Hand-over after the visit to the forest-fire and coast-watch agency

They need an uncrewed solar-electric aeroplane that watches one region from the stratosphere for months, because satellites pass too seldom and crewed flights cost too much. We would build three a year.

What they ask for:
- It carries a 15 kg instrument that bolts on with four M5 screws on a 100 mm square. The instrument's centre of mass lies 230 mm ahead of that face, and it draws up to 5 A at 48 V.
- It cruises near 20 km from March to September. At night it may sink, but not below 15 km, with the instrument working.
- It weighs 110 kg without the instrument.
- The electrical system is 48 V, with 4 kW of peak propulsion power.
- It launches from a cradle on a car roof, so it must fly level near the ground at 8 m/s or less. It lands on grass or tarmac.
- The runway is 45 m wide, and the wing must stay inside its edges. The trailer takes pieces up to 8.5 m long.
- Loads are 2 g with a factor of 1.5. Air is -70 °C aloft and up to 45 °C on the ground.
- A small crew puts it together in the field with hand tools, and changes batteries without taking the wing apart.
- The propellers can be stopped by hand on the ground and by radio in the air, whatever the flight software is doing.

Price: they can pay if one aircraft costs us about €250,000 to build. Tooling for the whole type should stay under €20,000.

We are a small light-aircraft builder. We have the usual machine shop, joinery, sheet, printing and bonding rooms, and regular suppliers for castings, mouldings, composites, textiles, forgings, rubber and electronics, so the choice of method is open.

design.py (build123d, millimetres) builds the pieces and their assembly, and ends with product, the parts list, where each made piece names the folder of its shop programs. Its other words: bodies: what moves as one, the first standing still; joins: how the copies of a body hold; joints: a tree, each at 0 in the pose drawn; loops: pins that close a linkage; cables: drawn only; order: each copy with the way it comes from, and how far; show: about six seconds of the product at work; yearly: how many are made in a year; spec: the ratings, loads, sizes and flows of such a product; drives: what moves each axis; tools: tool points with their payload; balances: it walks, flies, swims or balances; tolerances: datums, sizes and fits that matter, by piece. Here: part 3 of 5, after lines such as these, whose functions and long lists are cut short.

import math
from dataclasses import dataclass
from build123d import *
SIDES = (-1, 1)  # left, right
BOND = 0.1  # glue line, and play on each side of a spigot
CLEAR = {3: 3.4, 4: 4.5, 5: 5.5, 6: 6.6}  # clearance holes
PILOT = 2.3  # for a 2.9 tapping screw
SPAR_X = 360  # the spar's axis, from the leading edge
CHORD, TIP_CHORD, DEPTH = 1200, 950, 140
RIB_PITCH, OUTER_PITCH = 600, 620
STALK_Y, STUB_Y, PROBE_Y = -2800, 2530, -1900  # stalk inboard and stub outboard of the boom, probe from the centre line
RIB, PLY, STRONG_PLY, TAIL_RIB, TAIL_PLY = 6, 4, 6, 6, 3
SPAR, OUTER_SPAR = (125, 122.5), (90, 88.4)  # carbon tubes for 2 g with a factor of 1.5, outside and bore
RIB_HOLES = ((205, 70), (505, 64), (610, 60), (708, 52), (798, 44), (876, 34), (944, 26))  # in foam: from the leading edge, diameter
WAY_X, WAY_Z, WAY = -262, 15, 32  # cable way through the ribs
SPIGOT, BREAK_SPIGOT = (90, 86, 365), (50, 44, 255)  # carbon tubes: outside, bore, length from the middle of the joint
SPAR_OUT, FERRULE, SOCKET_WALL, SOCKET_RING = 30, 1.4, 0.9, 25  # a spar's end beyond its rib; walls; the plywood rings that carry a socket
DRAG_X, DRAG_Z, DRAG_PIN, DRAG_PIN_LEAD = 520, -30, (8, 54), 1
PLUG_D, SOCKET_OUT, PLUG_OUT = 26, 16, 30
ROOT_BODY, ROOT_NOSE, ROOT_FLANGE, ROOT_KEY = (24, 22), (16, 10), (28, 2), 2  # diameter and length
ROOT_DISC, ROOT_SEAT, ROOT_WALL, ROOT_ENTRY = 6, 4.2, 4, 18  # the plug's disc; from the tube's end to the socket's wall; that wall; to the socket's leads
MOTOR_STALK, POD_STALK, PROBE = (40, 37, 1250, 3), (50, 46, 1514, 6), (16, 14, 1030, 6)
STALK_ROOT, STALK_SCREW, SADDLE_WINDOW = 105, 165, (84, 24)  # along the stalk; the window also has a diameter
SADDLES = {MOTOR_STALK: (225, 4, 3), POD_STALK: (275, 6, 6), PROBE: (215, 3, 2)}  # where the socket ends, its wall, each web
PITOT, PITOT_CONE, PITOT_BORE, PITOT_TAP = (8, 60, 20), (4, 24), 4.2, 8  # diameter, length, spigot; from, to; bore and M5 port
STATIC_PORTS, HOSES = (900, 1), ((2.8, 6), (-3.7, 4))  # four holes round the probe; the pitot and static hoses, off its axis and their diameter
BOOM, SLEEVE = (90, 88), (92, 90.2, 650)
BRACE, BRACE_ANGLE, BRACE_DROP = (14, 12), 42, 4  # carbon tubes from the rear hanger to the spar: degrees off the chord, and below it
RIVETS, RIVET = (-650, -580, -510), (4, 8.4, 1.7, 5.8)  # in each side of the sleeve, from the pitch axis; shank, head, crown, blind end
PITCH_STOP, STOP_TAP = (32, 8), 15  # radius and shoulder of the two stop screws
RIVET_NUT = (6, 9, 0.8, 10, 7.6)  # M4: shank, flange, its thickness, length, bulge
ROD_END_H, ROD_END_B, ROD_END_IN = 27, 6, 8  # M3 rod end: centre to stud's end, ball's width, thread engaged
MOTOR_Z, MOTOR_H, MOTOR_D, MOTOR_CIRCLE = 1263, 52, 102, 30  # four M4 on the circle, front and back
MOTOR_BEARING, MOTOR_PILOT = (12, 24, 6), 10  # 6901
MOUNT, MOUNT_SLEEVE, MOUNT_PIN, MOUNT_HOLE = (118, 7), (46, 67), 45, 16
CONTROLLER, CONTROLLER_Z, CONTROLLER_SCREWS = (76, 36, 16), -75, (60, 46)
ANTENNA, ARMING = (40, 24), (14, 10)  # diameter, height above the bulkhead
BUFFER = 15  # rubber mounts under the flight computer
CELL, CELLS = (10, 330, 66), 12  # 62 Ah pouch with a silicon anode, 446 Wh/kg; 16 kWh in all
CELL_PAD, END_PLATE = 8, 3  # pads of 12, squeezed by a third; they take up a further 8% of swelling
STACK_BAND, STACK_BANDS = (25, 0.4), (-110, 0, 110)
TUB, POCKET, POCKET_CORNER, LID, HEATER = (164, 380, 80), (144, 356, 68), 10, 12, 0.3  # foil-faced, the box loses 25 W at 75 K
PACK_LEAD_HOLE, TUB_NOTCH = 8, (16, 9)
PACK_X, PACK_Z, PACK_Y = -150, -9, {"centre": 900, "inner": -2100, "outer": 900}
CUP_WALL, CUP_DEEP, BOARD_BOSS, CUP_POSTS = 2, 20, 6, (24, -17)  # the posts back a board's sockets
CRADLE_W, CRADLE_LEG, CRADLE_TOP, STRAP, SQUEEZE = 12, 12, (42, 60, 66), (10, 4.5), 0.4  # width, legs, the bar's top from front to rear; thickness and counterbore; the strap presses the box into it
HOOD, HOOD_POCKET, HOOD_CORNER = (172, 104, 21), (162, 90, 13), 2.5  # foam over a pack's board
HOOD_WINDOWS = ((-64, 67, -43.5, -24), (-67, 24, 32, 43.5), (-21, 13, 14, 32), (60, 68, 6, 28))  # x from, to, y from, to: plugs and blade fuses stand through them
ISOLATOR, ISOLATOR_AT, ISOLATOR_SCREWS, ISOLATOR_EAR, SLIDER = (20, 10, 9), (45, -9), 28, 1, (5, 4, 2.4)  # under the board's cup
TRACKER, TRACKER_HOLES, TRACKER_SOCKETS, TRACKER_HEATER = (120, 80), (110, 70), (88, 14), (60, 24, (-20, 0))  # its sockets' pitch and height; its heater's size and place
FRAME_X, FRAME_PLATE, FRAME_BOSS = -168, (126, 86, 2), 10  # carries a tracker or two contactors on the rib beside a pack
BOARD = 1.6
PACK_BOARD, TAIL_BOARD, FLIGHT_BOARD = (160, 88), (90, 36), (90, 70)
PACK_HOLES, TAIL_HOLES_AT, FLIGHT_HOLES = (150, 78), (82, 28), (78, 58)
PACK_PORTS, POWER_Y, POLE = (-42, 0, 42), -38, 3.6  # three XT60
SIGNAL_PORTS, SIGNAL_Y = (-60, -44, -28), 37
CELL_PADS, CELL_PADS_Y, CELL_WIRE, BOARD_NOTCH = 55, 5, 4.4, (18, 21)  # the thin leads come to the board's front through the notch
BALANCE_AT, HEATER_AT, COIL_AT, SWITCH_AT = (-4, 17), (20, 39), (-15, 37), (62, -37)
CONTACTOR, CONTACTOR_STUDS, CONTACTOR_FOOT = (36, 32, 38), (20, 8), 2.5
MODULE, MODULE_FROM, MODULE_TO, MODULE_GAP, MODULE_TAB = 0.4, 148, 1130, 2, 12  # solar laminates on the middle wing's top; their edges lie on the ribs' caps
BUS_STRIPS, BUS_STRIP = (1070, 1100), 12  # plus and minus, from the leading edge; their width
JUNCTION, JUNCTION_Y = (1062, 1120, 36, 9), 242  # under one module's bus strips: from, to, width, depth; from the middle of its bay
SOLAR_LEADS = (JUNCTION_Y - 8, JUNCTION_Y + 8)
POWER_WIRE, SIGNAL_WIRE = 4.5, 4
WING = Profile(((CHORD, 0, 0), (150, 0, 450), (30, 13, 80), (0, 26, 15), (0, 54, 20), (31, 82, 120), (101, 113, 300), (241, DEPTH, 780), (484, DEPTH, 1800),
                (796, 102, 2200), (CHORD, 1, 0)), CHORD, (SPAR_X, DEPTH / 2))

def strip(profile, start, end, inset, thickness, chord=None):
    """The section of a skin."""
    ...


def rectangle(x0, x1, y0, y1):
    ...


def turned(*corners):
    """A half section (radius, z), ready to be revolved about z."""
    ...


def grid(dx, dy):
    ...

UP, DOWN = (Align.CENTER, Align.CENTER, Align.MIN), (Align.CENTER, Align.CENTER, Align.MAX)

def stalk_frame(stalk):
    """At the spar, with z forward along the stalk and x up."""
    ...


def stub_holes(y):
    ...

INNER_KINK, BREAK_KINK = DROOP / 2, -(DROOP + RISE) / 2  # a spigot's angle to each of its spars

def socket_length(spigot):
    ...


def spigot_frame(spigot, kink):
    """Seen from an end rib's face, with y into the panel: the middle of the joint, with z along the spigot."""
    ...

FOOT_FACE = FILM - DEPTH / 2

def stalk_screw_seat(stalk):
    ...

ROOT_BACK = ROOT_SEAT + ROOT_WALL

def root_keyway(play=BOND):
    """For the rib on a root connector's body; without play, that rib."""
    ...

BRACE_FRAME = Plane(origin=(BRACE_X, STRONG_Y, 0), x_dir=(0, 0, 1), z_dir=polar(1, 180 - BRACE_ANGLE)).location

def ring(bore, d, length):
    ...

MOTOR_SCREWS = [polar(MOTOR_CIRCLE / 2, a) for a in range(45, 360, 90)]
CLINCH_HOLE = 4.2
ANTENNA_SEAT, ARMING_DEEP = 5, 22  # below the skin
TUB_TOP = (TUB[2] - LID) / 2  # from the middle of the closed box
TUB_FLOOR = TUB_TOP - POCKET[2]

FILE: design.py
CELL_Z = TUB_FLOOR + STACK_BAND[1] + HEATER + CELL[2] / 2
STACK = CELLS * CELL[0] + 2 * (CELL_PAD + END_PLATE)
PACK_LEADS = [(side * CELL_PADS, CELL_PADS_Y) for side in SIDES]  # minus, plus
THERMOSTAT, THERMOSTAT_AT = (12, 6, 9), (4, -CELL[1] / 2 - 9)


def make_pack_tub():
    """The leads of the cell taps and the heater, with their plugs on, are laid in the notch before the lid goes on."""
    with BuildPart() as tub:
        with Locations((0, 0, TUB_TOP)):
            Box(*TUB, align=DOWN)
        with BuildSketch(Plane.XY.offset(TUB_TOP)):
            RectangleRounded(*POCKET[:2], POCKET_CORNER)
        extrude(amount=-POCKET[2], mode=Mode.SUBTRACT)
        with Locations((0, -TUB[1] / 2, TUB_TOP)):
            Box(TUB_NOTCH[0], 2 * (TUB[1] - POCKET[1]), TUB_NOTCH[1], align=DOWN, mode=Mode.SUBTRACT)
        with Locations(*[Location((x, -TUB[1] / 2, z), (90, 0, 0)) for x, z in PACK_LEADS]):
            Hole(PACK_LEAD_HOLE / 2, TUB[1] - POCKET[1])
    return tub.part


def make_end_plate():
    """Two of these, drawn together by the bands, keep the pouches pressed through their pads."""
    with BuildPart() as plate:
        Box(CELL[2], CELL[1], END_PLATE)
    return plate.part


def make_pack_lid():
    with BuildPart() as lid:
        Box(*TUB[:2], LID, align=UP)
    return lid.part


POSTS = [(side * CUP_POSTS[0], CUP_POSTS[1]) for side in SIDES]
FRAME_POSTS = grid(2 * CUP_POSTS[0], 2 * CUP_POSTS[1])  # for two contactors
ISOLATOR_SEAT = Location((ISOLATOR_AT[0], -(TUB[2] + LID) / 2 - BOND - CUP_WALL - ISOLATOR[2], ISOLATOR_AT[1]), (90, 0, 0))  # on a cup, with z pointing down


def make_pack_cup():
    """Caps one end of the box, with bosses for a board and an isolator; z = 0 is the box's end."""
    w, h = TUB[0] + 2 * BOND, TUB[2] + LID + 2 * BOND
    with BuildPart() as cup:
        with Locations((0, 0, CUP_WALL)):
            Box(w + 2 * CUP_WALL, h + 2 * CUP_WALL, CUP_DEEP + CUP_WALL, align=DOWN)
        Box(w, h, CUP_DEEP, align=DOWN, mode=Mode.SUBTRACT)
        with Locations(*[ISOLATOR_SEAT * Pos(side * ISOLATOR_SCREWS / 2, 0) for side in SIDES]):
            Cylinder(3.5, ISOLATOR[2] + 1, align=DOWN)
            Cylinder(PILOT / 2, ISOLATOR[2] + 1, align=DOWN, mode=Mode.SUBTRACT)
        with Locations(*grid(*PACK_HOLES), *POSTS):
            Cylinder(3.5, CUP_WALL + BOARD_BOSS, align=UP)
            Hole(PILOT / 2)
        with BuildSketch():
            RectangleRounded(PACK_HOLES[0] - 14, PACK_HOLES[1] + 2, 4)
            with Locations((0, CUP_POSTS[1])):
                Rectangle(PACK_HOLES[0], 16, mode=Mode.SUBTRACT)
        extrude(amount=CUP_WALL, mode=Mode.SUBTRACT)
    return cup.part


def hood_windows():
    with BuildSketch() as windows:
        for x0, x1, y0, y1 in HOOD_WINDOWS:
            with Locations(((x0 + x1) / 2, (y0 + y1) / 2)):
                Rectangle(x1 - x0, y1 - y0)
        fillet(windows.vertices(), HOOD_CORNER + 0.5)
    return windows.sketch


def make_board_hood():
    """Taped on the cup, it shuts the board's chips in with their heater and the box's end; z = 0 is its rim."""
    with BuildPart() as hood:
        Box(*HOOD, align=UP)
        with BuildSketch():
            RectangleRounded(*HOOD_POCKET[:2], HOOD_CORNER + 1)
        extrude(amount=HOOD_POCKET[2], mode=Mode.SUBTRACT)
        extrude(hood_windows(), amount=HOOD[2], mode=Mode.SUBTRACT)
    return hood.part


def make_equipment_frame():
    """Bonded on a rib: four bosses for a tracker, and two on each of two bars for a pair of contactors."""
    long, high, thick = FRAME_PLATE
    with BuildPart() as frame:
        with BuildSketch():
            RectangleRounded(long, high, 8)
            RectangleRounded(TRACKER_HOLES[0] - 10, TRACKER_HOLES[1] - 10, 4, mode=Mode.SUBTRACT)
            with Locations(*[(0, side * CUP_POSTS[1]) for side in SIDES]):
                Rectangle(TRACKER_HOLES[0], 16)
        extrude(amount=thick)
        with Locations(*grid(*TRACKER_HOLES), *FRAME_POSTS):
            Cylinder(3.5, FRAME_BOSS, align=UP)
            Hole(PILOT / 2)
    return frame.part


PACK_BOTTOM, CRADLE_Y = PACK_Z + TUB_TOP - TUB[2], TUB[1] / 2 - CUP_DEEP - CRADLE_W / 2 - 0.5  # the cups keep a pack between its cradles
CRADLE_GAP = [PACK_X + side * (TUB[0] / 2 + 0.3) for side in SIDES]
STRAP_SCREWS = [x + side * CRADLE_LEG / 2 for x, side in zip(CRADLE_GAP, SIDES)]


def make_pack_cradle():
    """A ring on the spar and a fork over the box, open below; its flat legs stand on a gauge block while it is bonded."""
    (front, rear), ring_r, roof = CRADLE_GAP, SPAR[0] / 2 + 3, PACK_BOTTOM + TUB[2] + LID - SQUEEZE
    with BuildPart() as cradle:
        with BuildSketch(Plane.XZ):
            Circle(ring_r)
            Polygon((front - CRADLE_LEG, PACK_BOTTOM), (front - 1, PACK_BOTTOM), (front, PACK_BOTTOM + 1), (front, roof), (rear, roof), (rear, PACK_BOTTOM + 1), (rear + 1, PACK_BOTTOM), (0, PACK_BOTTOM),
                    (0, ring_r - 1), (rear, CRADLE_TOP[2]), (PACK_X, CRADLE_TOP[1]), (front - CRADLE_LEG, CRADLE_TOP[0]), align=None)
            Circle(SPAR[0] / 2 + BOND, mode=Mode.SUBTRACT)
        extrude(amount=CRADLE_W / 2, both=True)
        with Locations(*[(x, 0, PACK_BOTTOM) for x in STRAP_SCREWS]):
            Cylinder(2.5, 11, align=UP, mode=Mode.SUBTRACT)
    return cradle.part


def make_pack_strap():
    """Shuts a cradle from below; z = 0 is the box's underside."""
    with BuildPart() as strap:
        with BuildSketch():
            with Locations((PACK_X, 0)):
                RectangleRounded(STRAP_SCREWS[1] - STRAP_SCREWS[0] + CRADLE_LEG, CRADLE_W, 3)
        extrude(amount=-STRAP[0])
        with Locations(*[Location((x, 0, -STRAP[0]), (180, 0, 0)) for x in STRAP_SCREWS]):
            CounterBoreHole(CLEAR[4] / 2, 4, STRAP[1])
    return strap.part


def bare_board(size, holes, screw):
    with BuildPart() as board:
        with BuildSketch():
            RectangleRounded(*size, 2)
            with Locations(*grid(*holes)):
                Circle(screw / 2, mode=Mode.SUBTRACT)
        extrude(amount=BOARD)
    return board.part


def make_pack_board():
    with BuildPart() as board:
        add(bare_board(PACK_BOARD, PACK_HOLES, 3.2))
        with Locations(*PACK_LEADS):
            Hole(CELL_WIRE / 2)
        with BuildSketch():
            with Locations((0, PACK_BOARD[1] / 2)):
                RectangleRounded(BOARD_NOTCH[0], 2 * BOARD_NOTCH[1], 2)
        extrude(amount=BOARD, mode=Mode.SUBTRACT)
    return board.part


def make_tail_board():
    return bare_board(TAIL_BOARD, TAIL_HOLES_AT, 3.2)


def make_flight_board():
    return bare_board(FLIGHT_BOARD, FLIGHT_HOLES, 4.3)


# ---------------------------------------------------------------- bought units

TAB, TAB_REACH, TAB_FOLD = (0.3, 30), 5, 6.6  # thickness and width; from the pouch; folded over


def make_cell():
    """Pouch cell with a tab at each end, each folded over to lap its neighbour's."""
    with BuildPart() as cell:
        Box(*CELL)
        for side, out in ((1, TAB_REACH + TAB[0]), (-1, TAB_REACH)):
            with Locations((0, side * (CELL[1] + out) / 2, 0)):
                Box(TAB[0], out, TAB[1])
            with Locations((side * TAB_FOLD / 2, side * (CELL[1] / 2 + out + TAB[0] / 2), 0)):
                Box(TAB_FOLD + TAB[0], TAB[0], TAB[1])
    return cell.part


def make_unit(length, width, height, corner=2):
    """A small cased unit, lying on z = 0."""
    with BuildPart() as unit:
        with BuildSketch():
            RectangleRounded(length, width, corner)
        extrude(amount=height)
    return unit.part


def make_heater():
    with BuildPart() as heater:
        Box(CELLS * CELL[0] - 8, CELL[1] + 24, HEATER, align=UP)
        with Locations(THERMOSTAT_AT):
            Box(*THERMOSTAT, align=UP)  # with the thermal fuse
    return heater.part


def make_cell_pad():
    with BuildPart() as pad:
        Box(CELL_PAD, *CELL[1:])
    return pad.part


def make_stack_band():
    """Wound round plates, pads, cells and heater while a press holds the stack at its length."""
    wide, thick = STACK_BAND
    with BuildPart() as band:
        Box(STACK + 2 * thick, wide, CELL[2] + HEATER + 2 * thick)
        Box(STACK, wide, CELL[2] + HEATER, mode=Mode.SUBTRACT)
    return band.part


def make_contactor():
    with BuildPart() as contactor:
        add(make_unit(*CONTACTOR, 6))
        with BuildSketch():
            SlotOverall(2 * CUP_POSTS[0] + 12, 12)
            with GridLocations(2 * CUP_POSTS[0], 0, 2, 1):
                Circle(CLEAR[3] / 2, mode=Mode.SUBTRACT)
        extrude(amount=CONTACTOR_FOOT)
        with Locations(*[(0, side * CONTACTOR_STUDS[0] / 2, CONTACTOR[2]) for side in SIDES]):
            Cylinder(4, CONTACTOR_STUDS[1], align=UP)  # terminals
    return contactor.part


def make_tracker():
    pitch, high = TRACKER_SOCKETS
    with BuildPart() as tracker:
        add(bare_board(TRACKER, TRACKER_HOLES, 3.2))
        with Locations((0, 0, BOARD)):
            Box(70, 50, 18, align=UP)  # chokes and switches under their heat sink
            with GridLocations(pitch, 0, 2, 1):
                Box(12, 22, high, align=UP)  # keyed, touch-proof sockets for the bus and the array
        with Locations((0, 0, BOARD + 8)):
            with GridLocations(7, 0, 9, 1):
                Box(5, 50, 10, align=UP, mode=Mode.SUBTRACT)
    return tracker.part


def make_isolator():
    """z = 0 is its ears' seat. Its slider lies behind the skin, where nothing knocks it."""
    with BuildPart() as switch:
        Box(*ISOLATOR, align=DOWN)
        with BuildSketch():
            RectangleRounded(ISOLATOR_SCREWS + 8, ISOLATOR[1], 2)
            with GridLocations(ISOLATOR_SCREWS, 0, 2, 1):
                Circle(CLEAR[3] / 2, mode=Mode.SUBTRACT)
        extrude(amount=ISOLATOR_EAR)
        with Locations((SLIDER[0] / 2, 0, ISOLATOR_EAR)):
            Box(*SLIDER, align=UP)
    return switch.part


def make_solar_module(junction=False):
    """Flexible laminate. Its plus and minus bus strips run right across it, and are soldered to the next one's; one module of each panel has a junction box under them."""
    with BuildPart() as module:
        extrude(Plane.XZ * strip(WING, WING.over(MODULE_FROM), WING.over(MODULE_TO), -MODULE, MODULE), amount=(RIB_PITCH - MODULE_GAP) / 2, both=True)
        for x in BUS_STRIPS:
            extrude(Plane.XZ.offset(RIB_PITCH / 2 + MODULE_TAB) * strip(WING, WING.over(x), WING.over(x + BUS_STRIP), -2 * MODULE, MODULE), amount=-RIB_PITCH)
        if junction:
            x0, x1, wide, deep = JUNCTION
            extrude(Plane.XZ.offset(-JUNCTION_Y) * strip(WING, WING.over(x0), WING.over(x1), 0, deep), amount=wide / 2, both=True)
    return module.part


def make_bus_socket():
    """Panel socket; z = 0 is the rib's face."""
    with BuildPart() as socket:
        revolve(turned((0, -14), (WAY / 2 - BOND, -14), (WAY / 2 - BOND, 0), (WAY / 2 + 3, 0), (WAY / 2 + 3, 2), (PLUG_D / 2, 2), (PLUG_D / 2, SOCKET_OUT), (10, SOCKET_OUT), (10, 4), (0, 4)), Axis.Z)
    return socket.part


def make_bus_plug():
    with BuildPart() as plug:
        revolve(turned((0, 4), (10, 4), (10, SOCKET_OUT), (PLUG_D / 2 + 1, SOCKET_OUT), (PLUG_D / 2 + 1, SOCKET_OUT + PLUG_OUT - 4), (PLUG_D / 2, SOCKET_OUT + PLUG_OUT), (0, SOCKET_OUT + PLUG_OUT)), Axis.Z)
    return plug.part


def make_root_plug():
    """z = 0 is the tube's end, and z runs into the tube; the key on its nose is at +x."""
    (d, long), (nose, reach), (flange, thick) = ROOT_BODY, ROOT_NOSE, ROOT_FLANGE
    with BuildPart() as plug:
        revolve(turned((0, -thick - reach), (nose / 2 - 1, -thick - reach), (nose / 2, 1 - thick - reach), (nose / 2, -thick), (flange / 2, -thick), (flange / 2, 0), (d / 2, 0), (d / 2, long), (0, long)), Axis.Z)
        with Locations((nose / 2, 0, -thick)):
            Box(ROOT_KEY, ROOT_KEY, reach - 1, align=DOWN)
        extrude(root_keyway(0), amount=long)
    return plug.part


def make_root_socket():
    """In its plug's frame. Its contacts float, and its leads enter from the side."""
    (d, long), (nose, reach), (flange, thick) = ROOT_BODY, ROOT_NOSE, ROOT_FLANGE
    face, r = thick - ROOT_SEAT, nose / 2 + BOND
    with BuildPart() as socket:
        extrude(Plane.XY.offset(face - long) * root_keyway(0), amount=long - thick)
        revolve(turned((0, face - long), (d / 2, face - long), (d / 2, -ROOT_SEAT), (flange / 2, -ROOT_SEAT), (flange / 2, face), (0, face)), Axis.Z)
        revolve(turned((0, face), (r + 1.5, face), (r, face - 1.5), (r, face - reach), (0, face - reach)), Axis.Z, mode=Mode.SUBTRACT)
        with Locations((nose / 2, 0, face)):
            Box(ROOT_KEY + 4 * BOND, ROOT_KEY + 6 * BOND, reach, align=DOWN, mode=Mode.SUBTRACT)
    return socket.part


SENSOR, SENSOR_NIPPLES = (30, 30, 10), (7, 8)  # off its middle, length


def make_air_data_sensor():
    with BuildPart() as sensor:
        add(make_unit(*SENSOR))
        for side, (_, hose) in zip(SIDES, HOSES):
            with Locations(Location((-SENSOR[0] / 2, side * SENSOR_NIPPLES[0], SENSOR[2] / 2), (0, -90, 0))):
                Cylinder(0.4 * hose, SENSOR_NIPPLES[1], align=UP)
                Hole(0.2 * hose, SENSOR_NIPPLES[1])
    return sensor.part


BARB, BARB_HEX, BARB_THREAD = (4, 4.8, 14, 2.5), (8, 4), 4.5  # hose, crests, length, bore; across flats, height; M5


def make_hose_barb():
    """z = 0 is the hexagon's seat."""
    (hose, crest, long, bore), (flats, high) = BARB, BARB_HEX
    with BuildPart() as barb:
        with BuildSketch():
            RegularPolygon(flats / 2, 6, major_radius=False)
        extrude(amount=high)
        Cylinder(5 / 2, BARB_THREAD, align=DOWN)
        Cylinder(hose / 2, high + long / 4, align=UP)
        with Locations(*[(0, 0, high + k * long / 4) for k in (1, 2, 3)]):
            Cone(crest / 2, hose / 2 - 0.1, long / 4, align=UP)
        Hole(bore / 2)
    return barb.part


def make_position_light():
    with BuildPart() as light:
        Cylinder(10, 12, align=DOWN)
        Cylinder(14, 7, align=UP)
        fillet(light.edges().sort_by(Axis.Z)[-1], 6)
    return light.part


def make_antenna():
    with BuildPart() as antenna:
        Cylinder(ANTENNA[0] / 2, ANTENNA[1], align=UP)
        fillet(antenna.edges().sort_by(Axis.Z)[-1], 10)
    return antenna.part


def make_arming_socket():
    with BuildPart() as socket:
        Cylinder(ARMING[0] / 2, ARMING_DEEP - 2, align=DOWN)
        Hole(4, 10)
    return socket.part


def make_arming_plug():
    with BuildPart() as plug:
        Cylinder(4, 10, align=DOWN)
        Cylinder(ARMING[0] / 2, ARMING[1], align=UP)
        fillet(plug.edges().sort_by(Axis.Z)[-1], 2)
    return plug.part


def make_buffer():
    with BuildPart() as buffer:
        Cylinder(BUFFER / 2, BUFFER, align=UP)
        with Locations((0, 0, 0), (0, 0, BUFFER)):
            Hole(4 / 2, 6.5)
    return buffer.part


BEARING_SEATS = (6, 32)  # in the motor


def make_motor_stator():
    with BuildPart() as stator:
        Cylinder(44, 8, align=UP)
        Cylinder(18, 38, align=UP)
        Hole(MOTOR_BEARING[1] / 2 - 2)
        with Locations((0, 0, BEARING_SEATS[0] + MOTOR_BEARING[2])):
            Cylinder(MOTOR_BEARING[1] / 2, 20, align=DOWN, mode=Mode.SUBTRACT)
        with Locations((0, 0, BEARING_SEATS[1])):
            Cylinder(MOTOR_BEARING[1] / 2, 20, align=UP, mode=Mode.SUBTRACT)
        with Locations(*MOTOR_SCREWS):
            Hole(4 / 2, 9)
        with PolarLocations(31, 8):
            Hole(8)  # cooling
    return stator.part


def make_motor_windings():
    with BuildPart() as windings:
        with BuildSketch(Plane.XY.offset(13)):
            Circle(46)
            Circle(18, mode=Mode.SUBTRACT)
            with PolarLocations(40, 24):
                Rectangle(16, 2, mode=Mode.SUBTRACT)
            with PolarLocations(25, 6):
                Circle(5, mode=Mode.SUBTRACT)
        extrude(amount=25)
    return windings.part


def make_motor_bell():
    r, shaft = MOTOR_D / 2, MOTOR_BEARING[0] / 2
    with BuildPart() as bell:
        revolve(turned((0, 3), (shaft, 3), (shaft, 38), (8, 38), (8, 41), (21, 41), (21, 43), (46.5, 43), (46.5, 10), (r, 10), (r, 45), (r - 2, 47), (21, 47), (21, MOTOR_H), (MOTOR_PILOT / 2, MOTOR_H),
                       (MOTOR_PILOT / 2, MOTOR_H + 13), (MOTOR_PILOT / 2 - 1, MOTOR_H + 14), (0, MOTOR_H + 14)), Axis.Z)
        with Locations(*[(x, y, MOTOR_H) for x, y in MOTOR_SCREWS]):
            Hole(4 / 2, 10)
        with PolarLocations(34, 8):
            Hole(9)  # cooling
    return bell.part


def make_motor_bearing():
    return ring(*MOTOR_BEARING)


def make_speed_controller():
    with BuildPart() as controller:
        add(make_unit(*CONTROLLER))
        with BuildSketch():
            RectangleRounded(CONTROLLER_SCREWS[0] + 10, CONTROLLER_SCREWS[1] + 10, 4)
            with Locations(*grid(*CONTROLLER_SCREWS)):
                Circle(CLEAR[3] / 2, mode=Mode.SUBTRACT)
        extrude(amount=2)
        with Locations((0, 0, CONTROLLER[2])):
            with GridLocations(0, 5, 1, 6):
                Box(CONTROLLER[0], 3, 4, align=DOWN, mode=Mode.SUBTRACT)
    return controller.part


def make_servo_case(servo):
    long, wide, up, down = servo.case
    with BuildPart() as case:
        with BuildSketch(Plane.XY.offset(-down)):
            with Locations((servo.mid, 0)):
                RectangleRounded(long, wide, 1)
        extrude(amount=up + down)
        with BuildSketch():
            with Locations((servo.mid, 0)):
                RectangleRounded(servo.ears[0], wide, 1.6)
            with Locations(*servo.screws):
                Circle(CLEAR[3] / 2, mode=Mode.SUBTRACT)
        extrude(amount=servo.ears[1])
        with Locations((0, 0, up)):
            Cylinder(6.5, 1.6, align=UP)
            Hole(3, 4)
    return case.part


def make_servo_output(servo):
    """The spline with its aluminium arm and screw; the arm points along y."""
    with BuildPart() as output:
        with Locations((0, 0, servo.case[2] - 4)):
            Cylinder(2.95, 7, align=UP)
        with BuildSketch(Plane.XY.offset(servo.arm_top)):
            Polygon((7, -7), (4.5, servo.arm + 4.5), (-4.5, servo.arm + 4.5), (-7, -7), align=None)
            fillet(vertices(), 4)
            with Locations((0, servo.arm)):
                Circle(3 / 2, mode=Mode.SUBTRACT)
        extrude(amount=-4.5)
        with Locations((0, 0, servo.arm_top)):
            Cylinder(2.7, 1.5, align=UP)
    return output.part


def make_rod_end_body():
    """The bore runs along y and the stud along -z."""
    with BuildPart() as body:
        with Locations(Rot(90, 0, 0)):
            Cylinder(6, 4.5)
        fillet(body.edges().filter_by(GeomType.CIRCLE), 0.7)
        revolve(turned((0, -5), (1.7, -5), (1.5, -12), (1.5, 0.5 - ROD_END_H), (1.15, -ROD_END_H), (0, -ROD_END_H)), Axis.Z)
        Sphere(4, mode=Mode.SUBTRACT)
    return body.part


def make_rod_end_ball():
    with BuildPart() as ball:
        Sphere(3.97)
        Box(8, ROD_END_B, 8, mode=Mode.INTERSECT)
        with Locations(Rot(90, 0, 0)):
            Hole(3 / 2)
    return ball.part


def make_bearing_ring(size, outer):
    """One ring of a flanged ball bearing; z = 0 is the flanged face."""
    bore, d, wide, flange, thick = size
    between = bore / 2 + (d - bore) / 6
    with BuildPart() as part:
        if outer:
            revolve(turned((between + 0.05, 0), (flange / 2, 0), (flange / 2, -thick), (d / 2, -thick), (d / 2, -wide), (between + 0.05, -wide)), Axis.Z)
        else:
            revolve(turned(*rectangle(bore / 2, between, -wide, 0)), Axis.Z)
    return part.part


EXTERNAL_CIRCLIP_T = 1.2  # ring thickness
EXTERNAL_CIRCLIP_LUG = 4  # height of the lugs, across the ring
EXTERNAL_CIRCLIP_B = 2.6  # ring's width opposite the gap
EXTERNAL_CIRCLIP_HOLE = 2  # plier holes
EXTERNAL_CIRCLIP_WIDE = 4  # width of a lug, along the ring
EXTERNAL_CIRCLIP_GROOVE = 19  # groove diameter
EXTERNAL_CIRCLIP_GAP = 3.6  # gap between the lugs, fitted


def make_external_circlip_ring():
    inner = EXTERNAL_CIRCLIP_GROOVE / 2  # it sits on the groove's floor
    across = EXTERNAL_CIRCLIP_GAP / 2 + EXTERNAL_CIRCLIP_WIDE / 2  # from the middle to a plier hole
    with BuildPart() as ring:
        with BuildSketch() as flat:
            with Locations((0, 0.2 * EXTERNAL_CIRCLIP_B)):
                Circle(inner + 0.8 * EXTERNAL_CIRCLIP_B)  # off centre: the ring thins towards its lugs
            with Locations((-across, -0.6 * inner), (across, -0.6 * inner)):
                Rectangle(EXTERNAL_CIRCLIP_WIDE, inner + EXTERNAL_CIRCLIP_LUG, align=(Align.CENTER, Align.MAX))
            Circle(inner + EXTERNAL_CIRCLIP_LUG, mode=Mode.INTERSECT)
            Circle(inner, mode=Mode.SUBTRACT)
            Rectangle(EXTERNAL_CIRCLIP_GAP, inner + 2 * EXTERNAL_CIRCLIP_LUG, align=(Align.CENTER, Align.MAX), mode=Mode.SUBTRACT)
            fillet(flat.vertices(), 0.15 * EXTERNAL_CIRCLIP_B)
            down = math.sqrt((inner + EXTERNAL_CIRCLIP_LUG - EXTERNAL_CIRCLIP_HOLE) ** 2 - across**2)
            with Locations((-across, -down), (across, -down)):
                Circle(EXTERNAL_CIRCLIP_HOLE / 2, mode=Mode.SUBTRACT)  # for the pliers
        extrude(amount=EXTERNAL_CIRCLIP_T)
    return ring.part


HEADS = {3: (5.5, 2.5), 4: (7, 3), 5: (8.5, 4), 6: (10, 5)}  # ISO 4762: head, key


def make_cap_screw(d, length):
    head, key = HEADS[d]
    with BuildPart() as screw:
        revolve(turned((0, -length), (0.4 * d, -length), (d / 2, 0.1 * d - length), (d / 2, 0), (head / 2, 0), (head / 2, 0.9 * d), (head / 2 - 0.1 * d, d), (0, d)), Axis.Z)
        with BuildSketch(Plane.XY.offset(d)):
            RegularPolygon(key / 2, 6, major_radius=False)
        extrude(amount=-0.55 * d, mode=Mode.SUBTRACT)
    return screw.part


STOP_SCREW = (10, 11, 13, 5.5)  # ISO 7379 8 x 10: shoulder, M6 thread, head and its height


def make_shoulder_screw():
    """z = 0 is the shoulder's seat."""
    (shoulder, long, head, high), r = STOP_SCREW, PITCH_STOP[1] / 2
    with BuildPart() as screw:
        revolve(turned((0, -long), (2.4, -long), (3, 0.6 - long), (3, -2.6), (2.3, -2.6), (2.3, 0), (r, 0), (r, shoulder), (head / 2, shoulder), (head / 2, shoulder + high - 0.5), (head / 2 - 0.5, shoulder + high),
                       (0, shoulder + high)), Axis.Z)
        with BuildSketch(Plane.XY.offset(shoulder + high)):
            RegularPolygon(2, 6, major_radius=False)
        extrude(amount=-3.3, mode=Mode.SUBTRACT)
    return screw.part


def make_rivet_nut():
    """As set through the sleeve and the boom; z = 0 is its flange's seat."""
    (d, flange, thick, long, bulge), grip = RIVET_NUT, (SLEEVE[0] - BOOM[1]) / 2 + 2 * BOND
    with BuildPart() as nut:
        revolve(turned((0, thick - long), (d / 2, thick - long), (d / 2, -grip - 2), (bulge / 2, -grip - 1), (d / 2, -grip), (d / 2, 0), (flange / 2, 0), (flange / 2, thick), (0, thick)), Axis.Z)
        Hole(4 / 2)
    return nut.part


def make_blind_rivet(inside):
    """As set from the sleeve's outside to that radius."""
    (d, head, crown, bulb), grip = RIVET, SLEEVE[0] / 2 - inside
    with BuildPart() as rivet:
        revolve(turned((0, -grip - d), (d / 2, -grip - d), (bulb / 2, -grip - 0.4 * d), (d / 2, -grip - BOND), (d / 2, 0), (head / 2, 0), (head / 2, crown / 3), (head / 3, 0.8 * crown), (0.3 * d, crown), (0.3 * d, 0), (0, 0)), Axis.Z)
    return rivet.part


def make_button_screw(length):
    """ISO 7380 M3"""
    with BuildPart() as screw:
        revolve(turned((0, -length), (1.15, -length), (1.5, 0.36 - length), (1.5, 0), (2.85, 0), (2.85, 0.25), (2.5, 0.8), (1.3, 1.65), (0, 1.65)), Axis.Z)
        with BuildSketch(Plane.XY.offset(1.65)):
            RegularPolygon(1, 6, major_radius=False)
        extrude(amount=-1, mode=Mode.SUBTRACT)
    return screw.part


def make_tapping_screw():
    """2.9 x 9.5, pan head"""
    with BuildPart() as screw:
        revolve(turned((0, -9.5), (0.3, -9.5), (1.45, -7.2), (1.45, 0), (2.75, 0), (2.75, 1.4), (1.8, 2.4), (0, 2.4)), Axis.Z)
        with BuildSketch(Plane.XY.offset(2.4)):
            Rectangle(2.8, 0.6)
            Rectangle(0.6, 2.8)
        extrude(amount=-1.4, mode=Mode.SUBTRACT)
    return screw.part


def make_nut(d, flats, high, collar=0):
    with BuildPart() as nut:
        with BuildSketch():
            RegularPolygon(flats / 2, 6, major_radius=False)
        extrude(amount=high)
        if collar:
            Cylinder(0.47 * flats, collar, align=UP)
        Hole(d / 2)
    return nut.part


def make_washer(bore, d, thickness):
    return ring(bore, d, thickness)


def make_insert(d, length):
    with BuildPart() as insert:
        Cylinder((d + 1) / 2, length, align=DOWN)
        Hole(d / 2)
    return insert.part


def make_clinch_nut():
    with BuildPart() as nut:
        Cylinder(3.15, 1.5, align=UP)
        Cylinder(CLINCH_HOLE / 2, 0.9, align=DOWN)
        Hole(3 / 2)
    return nut.part


def make_dowel(d, length):
    with BuildPart() as dowel:
        Cylinder(d / 2, length, align=UP)
        chamfer(dowel.edges().filter_by(GeomType.CIRCLE), d / 10)
    return dowel.part


def make_spring_pin():
    with BuildPart() as pin:
        Cylinder(4 / 2, MOUNT_SLEEVE[0] - 1)
        Hole(1.2)
    return pin.part


# ---------------------------------------------------------------- putting it together

PLACES, BODIES, JOINS, JOINTS, LOOPS, DRIVES, CABLES = {}, {"frame": []}, [], [], [], [], []
AFT, RIGHT, ABOVE = Vector(1, 0, 0), Vector(0, 1, 0), Vector(0, 0, 1)
HERE, UPRIGHT, FLIPPED, TURNED = Location(), Rot(90, 0, 0), Rot(180, 0, 0), Rot(0, 0, 180)
SIDE_NAMES = {-1: "left", 1: "right"}


def numbers(vector):
    return [round(v, 4) for v in vector]


def axis_of(at):
    return (at * Pos(0, 0, 1)).position - at.position


class Jig:
    """A sub-assembly: where its pieces lie in its frame, what joins them, and the order in which they go on."""

    def __init__(self, name, frame, body="frame"):
        self.name, self.frame, self.body, self.steps = name, frame, body, []

    def point(self, *at):
        return (self.frame * Pos(*at)).position

    def way(self, direction):
        return numbers(self.point(*Vector(direction).normalized()) - self.point(0, 0, 0))

    def via(self, *points, place=HERE):
        """Corners of a lead."""
        return [(self.body, (self.frame * place * Pos(*p)).position) for p in points]

    def place(self, piece, at, body=None, **joins):
        PLACES.setdefault(piece, []).append(self.frame * at)
        copy = f"{piece}-{len(PLACES[piece])}"
        BODIES.setdefault(body or self.body, []).append(copy)
        JOINS.extend([copy, other, how] for how, others in joins.items() for other in ([others] if isinstance(others, str) else others))
        return copy

    def step(self, copies, way=None, travel=0, **more):
        self.steps.append({"put": copies, **({"from": self.way(way), "travel": round(travel)} if way else {}), **more})

    def put(self, piece, at=HERE, way=None, travel=0, body=None, **joins):
        copy = self.place(piece, at, body, **joins)
        self.step([copy], way, travel)
        return copy

    def lay(self, piece, at, *moves, **joins):
        """Round a corner; the moves lead from its place outward."""
        copy = self.place(piece, at, **joins)
        self.step([copy], path=[numbers(self.point(*move) - self.point(0, 0, 0)) for move in moves])
        return copy

    def push(self, piece, places, travel, body=None, **joins):
        """Screws, inserts and the like: each comes in along its own z."""
        return [self.put(piece, at, axis_of(at), travel, body, **joins) for at in places]

    def take(self, other, way=None, travel=0):
        self.steps.append({"group": other.name, "steps": other.steps})
        self.step(["@" + other.name], way, travel)

    def hinge(self, name, on, moves, at, axis, limit=None, **more):
        JOINTS.append({"name": name, "type": "hinge", "on": on, "moves": moves, "at": numbers(self.point(*at)), "axis": self.way(axis), **({"range": [-limit, limit]} if limit else {}), **more})


def lead(d, colour, corners):
    """A lead through those corners, each rounded at four diameters or as far as its straights allow."""
    points = [p for _, p in corners]
    along = [(b - a).normalized() for a, b in zip(points, points[1:])]
    room = [(b - a).length * (0.95 if k in (0, len(along) - 1) else 0.48) for k, (a, b) in enumerate(zip(points, points[1:]))]
    through = [[corners[0][0], numbers(points[0]), numbers(along[0])]]
    for k in range(1, len(along)):
        cut = min(max(4 * d * math.tan(math.radians(along[k - 1].get_angle(along[k])) / 2), d), room[k - 1], room[k])
        through += [[corners[k][0], numbers(points[k] - along[k - 1] * cut), numbers(along[k - 1])], [corners[k][0], numbers(points[k] + along[k] * cut), numbers(along[k])]]
    CABLES.append({"d": d, "finish": f"{colour} plastic", "through": [*through, [corners[-1][0], numbers(points[-1]), numbers(along[-1])]]})


WIRES = ((POWER_WIRE, "red"), (POWER_WIRE, "black"), (SIGNAL_WIRE, "grey"))  # plus, minus, and six cores for CAN, ARM and the small loads
TRUNK, BRANCH, BESIDE, TAP = -1, 1, 3, 1  # the two rows of the cable way, and a third beside a pack; a pack's middle port
BOARD_OUT = TUB[1] / 2 + CUP_WALL + BOARD_BOSS
SENSOR_AT, AIR_DATA_RIB = (-82, 10), -2 * RIB_PITCH


def lane(wire, row, y):
    return WAY_X + 8 * (wire - 1), y, WAY_Z + 4 * row


def from_pack(y, port, wire, row=None):
    """From a socket on a pack's board into the cable way."""
    u, v = (SIGNAL_PORTS[port], SIGNAL_Y) if wire == 2 else (PACK_PORTS[port] + (POLE, -POLE)[wire], POWER_Y)
    x, z, out = PACK_X + u, PACK_Z + v, y - BOARD_OUT - BOARD - 42 - 6 * (3 * port + wire)
    return [(x, y - BOARD_OUT - BOARD, z), (x, out, z), lane(wire, row or (BRANCH if port == TAP else TRUNK), out)]


def to_root_socket(panel, stalk, y, side, wire):
    """From the cable way on that side of a saddle, through its window, to the socket in its end wall."""
    frame, high, z = Pos(0, y, 0) * stalk_frame(stalk), 6 * (wire - 1), STALK_ROOT - ROOT_ENTRY
    window = (frame * Pos(high, side * (stalk[0] / 2 + 18 + 5.5 * wire), z)).position
    return panel.via(lane(wire, BRANCH, window.Y), window) + panel.via((high, side * math.sqrt((ROOT_BODY[0] / 2) ** 2 - high**2), z), place=frame)


def from_root_plug(wire):
    """In a stalk's frame; the leads pass beside the crush sleeve."""
    return 5 * (wire - 1), 8, STALK_ROOT + ROOT_BODY[1]


def to_sensor(panel, pack, face, side):
    """A branch to a sensor on a rib's face, within reach of a pack's hatch."""
    (x, z), start = SENSOR_AT, from_pack(pack, TAP, 2)
    way = [(x, start[1][1], z)] if side > 0 else [start[2], lane(2, BRANCH, face - 80), (x, face - 80, z)]
    lead(*WIRES[2], panel.via(*start[:2], *way, (x, face + side * SENSOR[2], z)))
    return Pos(x, face, z) * Rot(-side * 90, 0, 0)


def cell_stack(pack, tub):
    """Cells and pads between two plates, on the heater, wound with three bands, which are taped to the tub's floor."""
    stack, cells, plates = Jig(f"{pack.name} cells", pack.frame * Pos(0, 0, CELL_Z)), [], []
    for k in range(CELLS):
        at = Pos((k - (CELLS - 1) / 2) * CELL[0], 0, 0) * Rot(180 * k, 0, 0)
        cells.append(stack.put("Cell", at, ABOVE, 90, weld=cells[-1:]))  # only the tabs are welded, cold, by ultrasound
    for side in SIDES:
        pad = stack.put("Cell pad", Pos(side * (CELLS * CELL[0] + CELL_PAD) / 2, 0, 0), ABOVE, 90)
        plates.append(stack.put("End plate", Pos(side * (STACK - END_PLATE) / 2, 0, 0) * Rot(0, 90, 0), AFT * side, 20, glue=pad))
    heater = stack.put("Pack heater", Pos(0, 0, -CELL[2] / 2 - HEATER), -ABOVE, 30)
    bands = [stack.place("Stack band", Pos(0, y, -HEATER / 2), tie=[*plates, cells[0], cells[-1]], glue=[heater, tub]) for y in STACK_BANDS]
    stack.step(bands, in_place="wound")
    return stack

def battery_pack(panel, y):
    """All six are alike. Board, hood and isolator are on the left end, and every lead to the airframe is plugged into the board."""
    pack = Jig(f"{panel.name} pack at {y}", panel.frame * Pos(PACK_X, y, PACK_Z))
    tub, end, seat = pack.put("Pack tub"), UPRIGHT * Pos(0, 0, TUB[1] / 2), UPRIGHT * Pos(0, 0, BOARD_OUT)
    pack.take(cell_stack(pack, tub), ABOVE, 90)
    pack.put("Pack lid", Pos(0, 0, TUB_TOP), ABOVE, 20, glue=tub)
    cup, _ = pack.push("Pack cup", [end, TURNED * end], 40, glue=tub)
    pack.push("Pack board", [seat], 30)
    pack.push("Board screw", [seat * Pos(u, v, BOARD) for u, v in grid(*PACK_HOLES)], 60)
    pack.push("Board hood", [end * Pos(0, 0, CUP_WALL)], 40, glue=cup)  # taped
    pack.push("Isolator", [end * ISOLATOR_SEAT], 20)
    pack.push("Board screw", [end * ISOLATOR_SEAT * Pos(side * ISOLATOR_SCREWS / 2, 0, ISOLATOR_EAR) for side in SIDES], 30)
    for (x, z), wire, fold in zip(PACK_LEADS, (WIRES[1], WIRES[0]), (1, 2)):
        lead(*wire, pack.via((x, -CELL[1] / 2 - TAB_REACH - fold * TAB[0], z), (x, -BOARD_OUT, z)))
    (x, inside), notch, face = THERMOSTAT_AT, TUB_TOP - TUB_NOTCH[1] / 2, -BOARD_OUT - BOARD
    taps, heater = (-x, -CELL[1] / 2 - TAB_REACH - TAB[0], CELL_Z + TAB[1] / 2), (x, inside, TUB_FLOOR + STACK_BAND[1] + THERMOSTAT[2])
    for d, start, (u, v), out in ((4, taps, (BALANCE_AT[0] + 14, BALANCE_AT[1]), 30), (2.5, heater, HEATER_AT, 22)):
        lead(d, "white", pack.via(start, (*start[:2], notch), (start[0], face - out, notch), (u, face - out, v), (u, face, v)))
    (u, v), switch = SWITCH_AT, (end * ISOLATOR_SEAT * Pos(0, ISOLATOR[1] / 2, -2)).position
    lead(2.5, "white", pack.via(switch, (switch.X, face - 28, switch.Z), (u, face - 28, v), (u, face, v)))
    return pack


FRAME_Y = (RIB_PITCH - RIB) / 2  # from a pack's middle to the rib that carries an equipment frame


def equipment(panel, y, piece, rib):
    """A tracker, or a pair of contactors, on its frame. It stays in the wing when the pack beside it is changed, and is reached through that pack's hatch."""
    jig = Jig(f"{panel.name} {piece.lower()}", panel.frame * Pos(FRAME_X, y + FRAME_Y, PACK_Z) * UPRIGHT)
    jig.put("Equipment frame", glue=rib)
    if piece == "Contactor":
        jig.push(piece, [Pos(0, side * CUP_POSTS[1], FRAME_BOSS) for side in SIDES], 30)
        jig.push("Board screw", [Pos(u, v, FRAME_BOSS + CONTACTOR_FOOT) for u, v in FRAME_POSTS], 60)
    else:
        tracker, (long, _, (u, v)) = Jig(f"{jig.name} with heater", jig.frame * Pos(0, 0, FRAME_BOSS)), TRACKER_HEATER
        tracker.push("Tracker heater", [Pos(u, v) * FLIPPED], 10, glue=tracker.put(piece))
        jig.take(tracker, ABOVE, 30)
        jig.push("Board screw", [Pos(a, b, FRAME_BOSS + BOARD) for a, b in grid(*TRACKER_HOLES)], 60)
        round_edge = -TRACKER[0] / 2 - 8
        lead(1.5, "white", tracker.via((u - long / 2, v, -1), (round_edge, v, -1), (round_edge, 0, 10), (-TRACKER_SOCKETS[0] / 2, 0, 10)))
    panel.steps += [{"group": jig.name, "steps": jig.steps}, {"put": ["@" + jig.name], "path": [numbers(panel.point(*move) - panel.point(0, 0, 0)) for move in (RIGHT * -30, AFT * -300)]}]


def through_tracker(panel, y):
    """From the array's junction box, under the spar, to the tracker; and from there to the middle port of the pack beside it."""
    socket, under = y + FRAME_Y - FRAME_BOSS - BOARD - TRACKER_SOCKETS[1], -(SPAR[0] + DEPTH) / 4 - 0.7
    (bus, array), box = (FRAME_X + side * TRACKER_SOCKETS[0] / 2 for side in SIDES), WING.trace(WING.over(JUNCTION[0]), WING.over(JUNCTION[0]), JUNCTION[3] / 2)[0]
    for wire, out in enumerate(SOLAR_LEADS):
        z = PACK_Z + 5 - 10 * wire
        lead(*WIRES[wire], panel.via(*from_pack(y, TAP, wire), lane(wire, BRANCH, y + out), (bus, y + out, z), (bus, socket, z)))
        lead(*WIRES[wire], panel.via((array, socket, z), (array, y + out, z), (array, y + out, -52), (0, y + out, under), (100, y + out, -52), (box.X - 40, y + out, box.Y), (box.X, y + out, box.Y)))


def through_contactor(panel, y):
    """Plus from an inner pack's middle port through its two contactors in series, the coils' leads, the precharge wire and the one that shows a weld; gives the start of the switched plus."""
    foot, (above, z), face = y + FRAME_Y - FRAME_BOSS, [PACK_Z + side * CUP_POSTS[1] for side in SIDES], y - BOARD_OUT - BOARD
    (feed, switched), top = (at - CONTACTOR_STUDS[0] / 2 for at in (above, z)), foot - CONTACTOR[2] - CONTACTOR_STUDS[1]
    lead(*WIRES[0], panel.via(*from_pack(y, TAP, 0, BESIDE), lane(0, BESIDE, top - 20), (FRAME_X, top - 20, feed), (FRAME_X, top, feed)))
    (u, v), coil, stud = (PACK_X + COIL_AT[0], PACK_Z + COIL_AT[1]), foot - CONTACTOR[2] / 2, top + CONTACTOR_STUDS[1] / 2
    lead(2.5, "white", panel.via((u, face, v), (u, face - 28, v), lane(2, BESIDE, face - 28), lane(2, BESIDE, coil), (FRAME_X - CONTACTOR[0] / 2, coil, z)))
    lead(1.5, "orange", panel.via((u + 2, face, v), (u + 2, face - 24, v), lane(1, BESIDE, face - 24), lane(1, BESIDE, stud), (FRAME_X - 4, stud, switched)))
    link, front = [at + CONTACTOR_STUDS[0] / 2 for at in (above, z)], FRAME_X - CONTACTOR[0] / 2
    lead(*WIRES[0], panel.via(*[(FRAME_X + out, stud, at) for out, at in zip((4, 30, 30, 4), (link[0], *link, link[1]))]))
    lead(2.5, "white", panel.via(*[(front - out, coil + 8, at) for out, at in zip((0, 14, 14, 0), (z, z, above, above))]))
    lead(1.5, "grey", panel.via((u + 4, face, v), (u + 4, face - 20, v), lane(2, BESIDE + 1, face - 20), lane(2, BESIDE + 1, stud), (FRAME_X - 4, stud, link[0])))
    return [(FRAME_X, top, switched), (FRAME_X, top - 26, switched), lane(0, BRANCH, top - 26)]


def cradle_group(panel, y):
    jig = Jig(f"{panel.name} cradle at {y:g}", panel.frame * Pos(0, y, 0))
    cradle = jig.put("Pack cradle")
    jig.push("Insert M4", [Pos(x, 0, PACK_BOTTOM) * FLIPPED for x in STRAP_SCREWS], 20, press=cradle)
    return jig, cradle


def load_packs(field, panel):
    """Last of all, with their isolators off: up through the openings into their cradles. Two straps and a hatch close behind each, and it is switched on from outside."""
    bay = Jig(panel.jig.name, panel.jig.frame)
    bay.steps = field.steps
    for y in panel.packs:
        bay.take(battery_pack(bay, y), -ABOVE, 150)
        for side in SIDES:
            seat = Pos(0, y + side * CRADLE_Y, PACK_BOTTOM)
            bay.put("Pack strap", seat, -ABOVE, 60)
            bay.push("Strap screw", [seat * Pos(x, 0, STRAP[1] - STRAP[0]) * FLIPPED for x in STRAP_SCREWS], 60)
        bay.put("Pack hatch", Pos(0, y, 0), -ABOVE, 30, glue=panel.film)  # taped


def saddle_group(panel, piece, y, stalk=None, foot=False):
    """A saddle with its inserts and its socket."""
    jig = Jig(f"{panel.name} {piece.lower()}", panel.frame * Pos(0, y, 0))
    saddle = jig.put(piece)
    if stalk:
        jig.push("Insert M5", [stalk_frame(stalk) * Pos(stalk_screw_seat(stalk) + 8, 0, STALK_SCREW) * Rot(0, 90, 0)], 60, press=saddle)
        jig.push("Root socket", [stalk_frame(stalk) * Pos(0, 0, STALK_ROOT)], SADDLES[stalk][0], glue=saddle)
    if foot:
        jig.push("Insert M5", [Pos(x, v, FOOT_FACE) * FLIPPED for x, v, _ in stub_holes(0)], 20, press=saddle)
    return jig, saddle


def brace_group(panel, side):
    jig = Jig(f"{panel.name} {SIDE_NAMES[side]} brace", panel.frame * Rot(0, BRACE_DROP, 0) * Rot(90 - 90 * side, 0, 0))
    foot = jig.put("Brace foot")
    tube = jig.put("Brace", BRACE_FRAME, axis_of(BRACE_FRAME), 60, glue=foot)
    return jig, jig.put("Brace saddle", HERE, axis_of(BRACE_FRAME), 60, glue=tube), foot


def rooted(jig, piece, tube, root, bolt, liner=None):
    """The crush sleeve in a tube's root, and the plug that mates as the tube is pushed home; z runs into the tube."""
    jig.push(f"{piece} crush sleeve", [root * Pos(0, 0, bolt) * Rot(0, 90, 0)], 100, glue=liner or tube)
    disc = jig.put(f"{piece} root disc", root, -axis_of(root), 20, glue=tube)
    jig.put("Root plug", root, -axis_of(root), 40, glue=disc)


def grommet(jig, piece, tube, at):
    jig.put(f"{piece} grommet", at, (at * Pos(1, 0, 0)).position - at.position, 20, glue=tube)


JOINT_KINDS = {"Inner": (SPIGOT, INNER_KINK), "Break": (BREAK_SPIGOT, BREAK_KINK)}


def panel_end(panel, end, spar, rib, kind, seat, outer=False):
    """The ferrule and the socket of a spar's end, and the drag pin's seat; end has y pointing into the panel."""
    (spigot, kink), out = JOINT_KINDS[kind], axis_of(end * UPRIGHT)
    panel.put("Outer ferrule" if outer else "Ferrule", end * UPRIGHT, out, SPAR_OUT + 10, glue=spar)
    socket, mouth = Jig(f"{panel.name} socket at {end.position.Y:.0f}", panel.frame * end), Pos(0, -SPAR_OUT, 0) * Rot(-90, 0, 0)
    sleeve, along = socket.put(f"{kind} spigot socket", spigot_frame(spigot, kink)), axis_of(spigot_frame(spigot, kink))
    for at, way in ((mouth, -along), (mouth * Pos(0, 0, socket_length(spigot)) * FLIPPED, along)):
        socket.put(f"{'Outer' if outer else kind} socket ring", at, way, 2 * SOCKET_RING, glue=[sleeve, spar])
    panel.take(socket, out, spigot[2] + 20)
    panel.put(f"{kind} {seat} seat", Pos(DRAG_X, 0, DRAG_Z) * end, out, 60, glue=rib)


@dataclass
class Panel:
    jig: Jig
    end_ribs: dict
    ends: dict
    plugs: dict = None
    packs: list = None
    film: str = None


def air_data_probe(panel, saddle):
    """Goes in before the film, so that its two hoses can be led through the saddle's wall to the sensor."""
    probe = Jig("probe", panel.frame * Pos(0, PROBE_Y, 0) * stalk_frame(PROBE))
    tube, head = probe.put("Probe tube", glue=saddle), Jig("pitot head", probe.frame * Pos(0, 0, PROBE[2]))
    head.put("Pitot head", glue=tube)
    head.push("Hose barb", [Pos(0, 0, -PITOT[2]) * FLIPPED], 20)
    probe.take(head, ABOVE, 50)
    panel.take(probe, axis_of(stalk_frame(PROBE)), 320)
    (x, z), y, wall = SENSOR_AT, AIR_DATA_RIB + RIB / 2 + SENSOR[2] / 2, STALK_ROOT - ROOT_BACK
    for side, (off, d), end in zip(SIDES, HOSES, ((0, 0, PROBE[2] - PITOT[2] - BARB_HEX[1]), (HOSES[1][0], 0, STALK_ROOT + 10))):
        way, high, bend = RIB_HOLES[0][0] - SPAR_X + side * d, z - side * SENSOR_NIPPLES[0], wall - 4 * d
        lead(d, "clear", panel.via((x - SENSOR[0] / 2, y, high), (way, y, high), (way, PROBE_Y + 70, high)) + probe.via((off, 70, bend), (off, 0, bend), *[(off, 0, 2 * wall)] * (side < 0), end))
    return tube
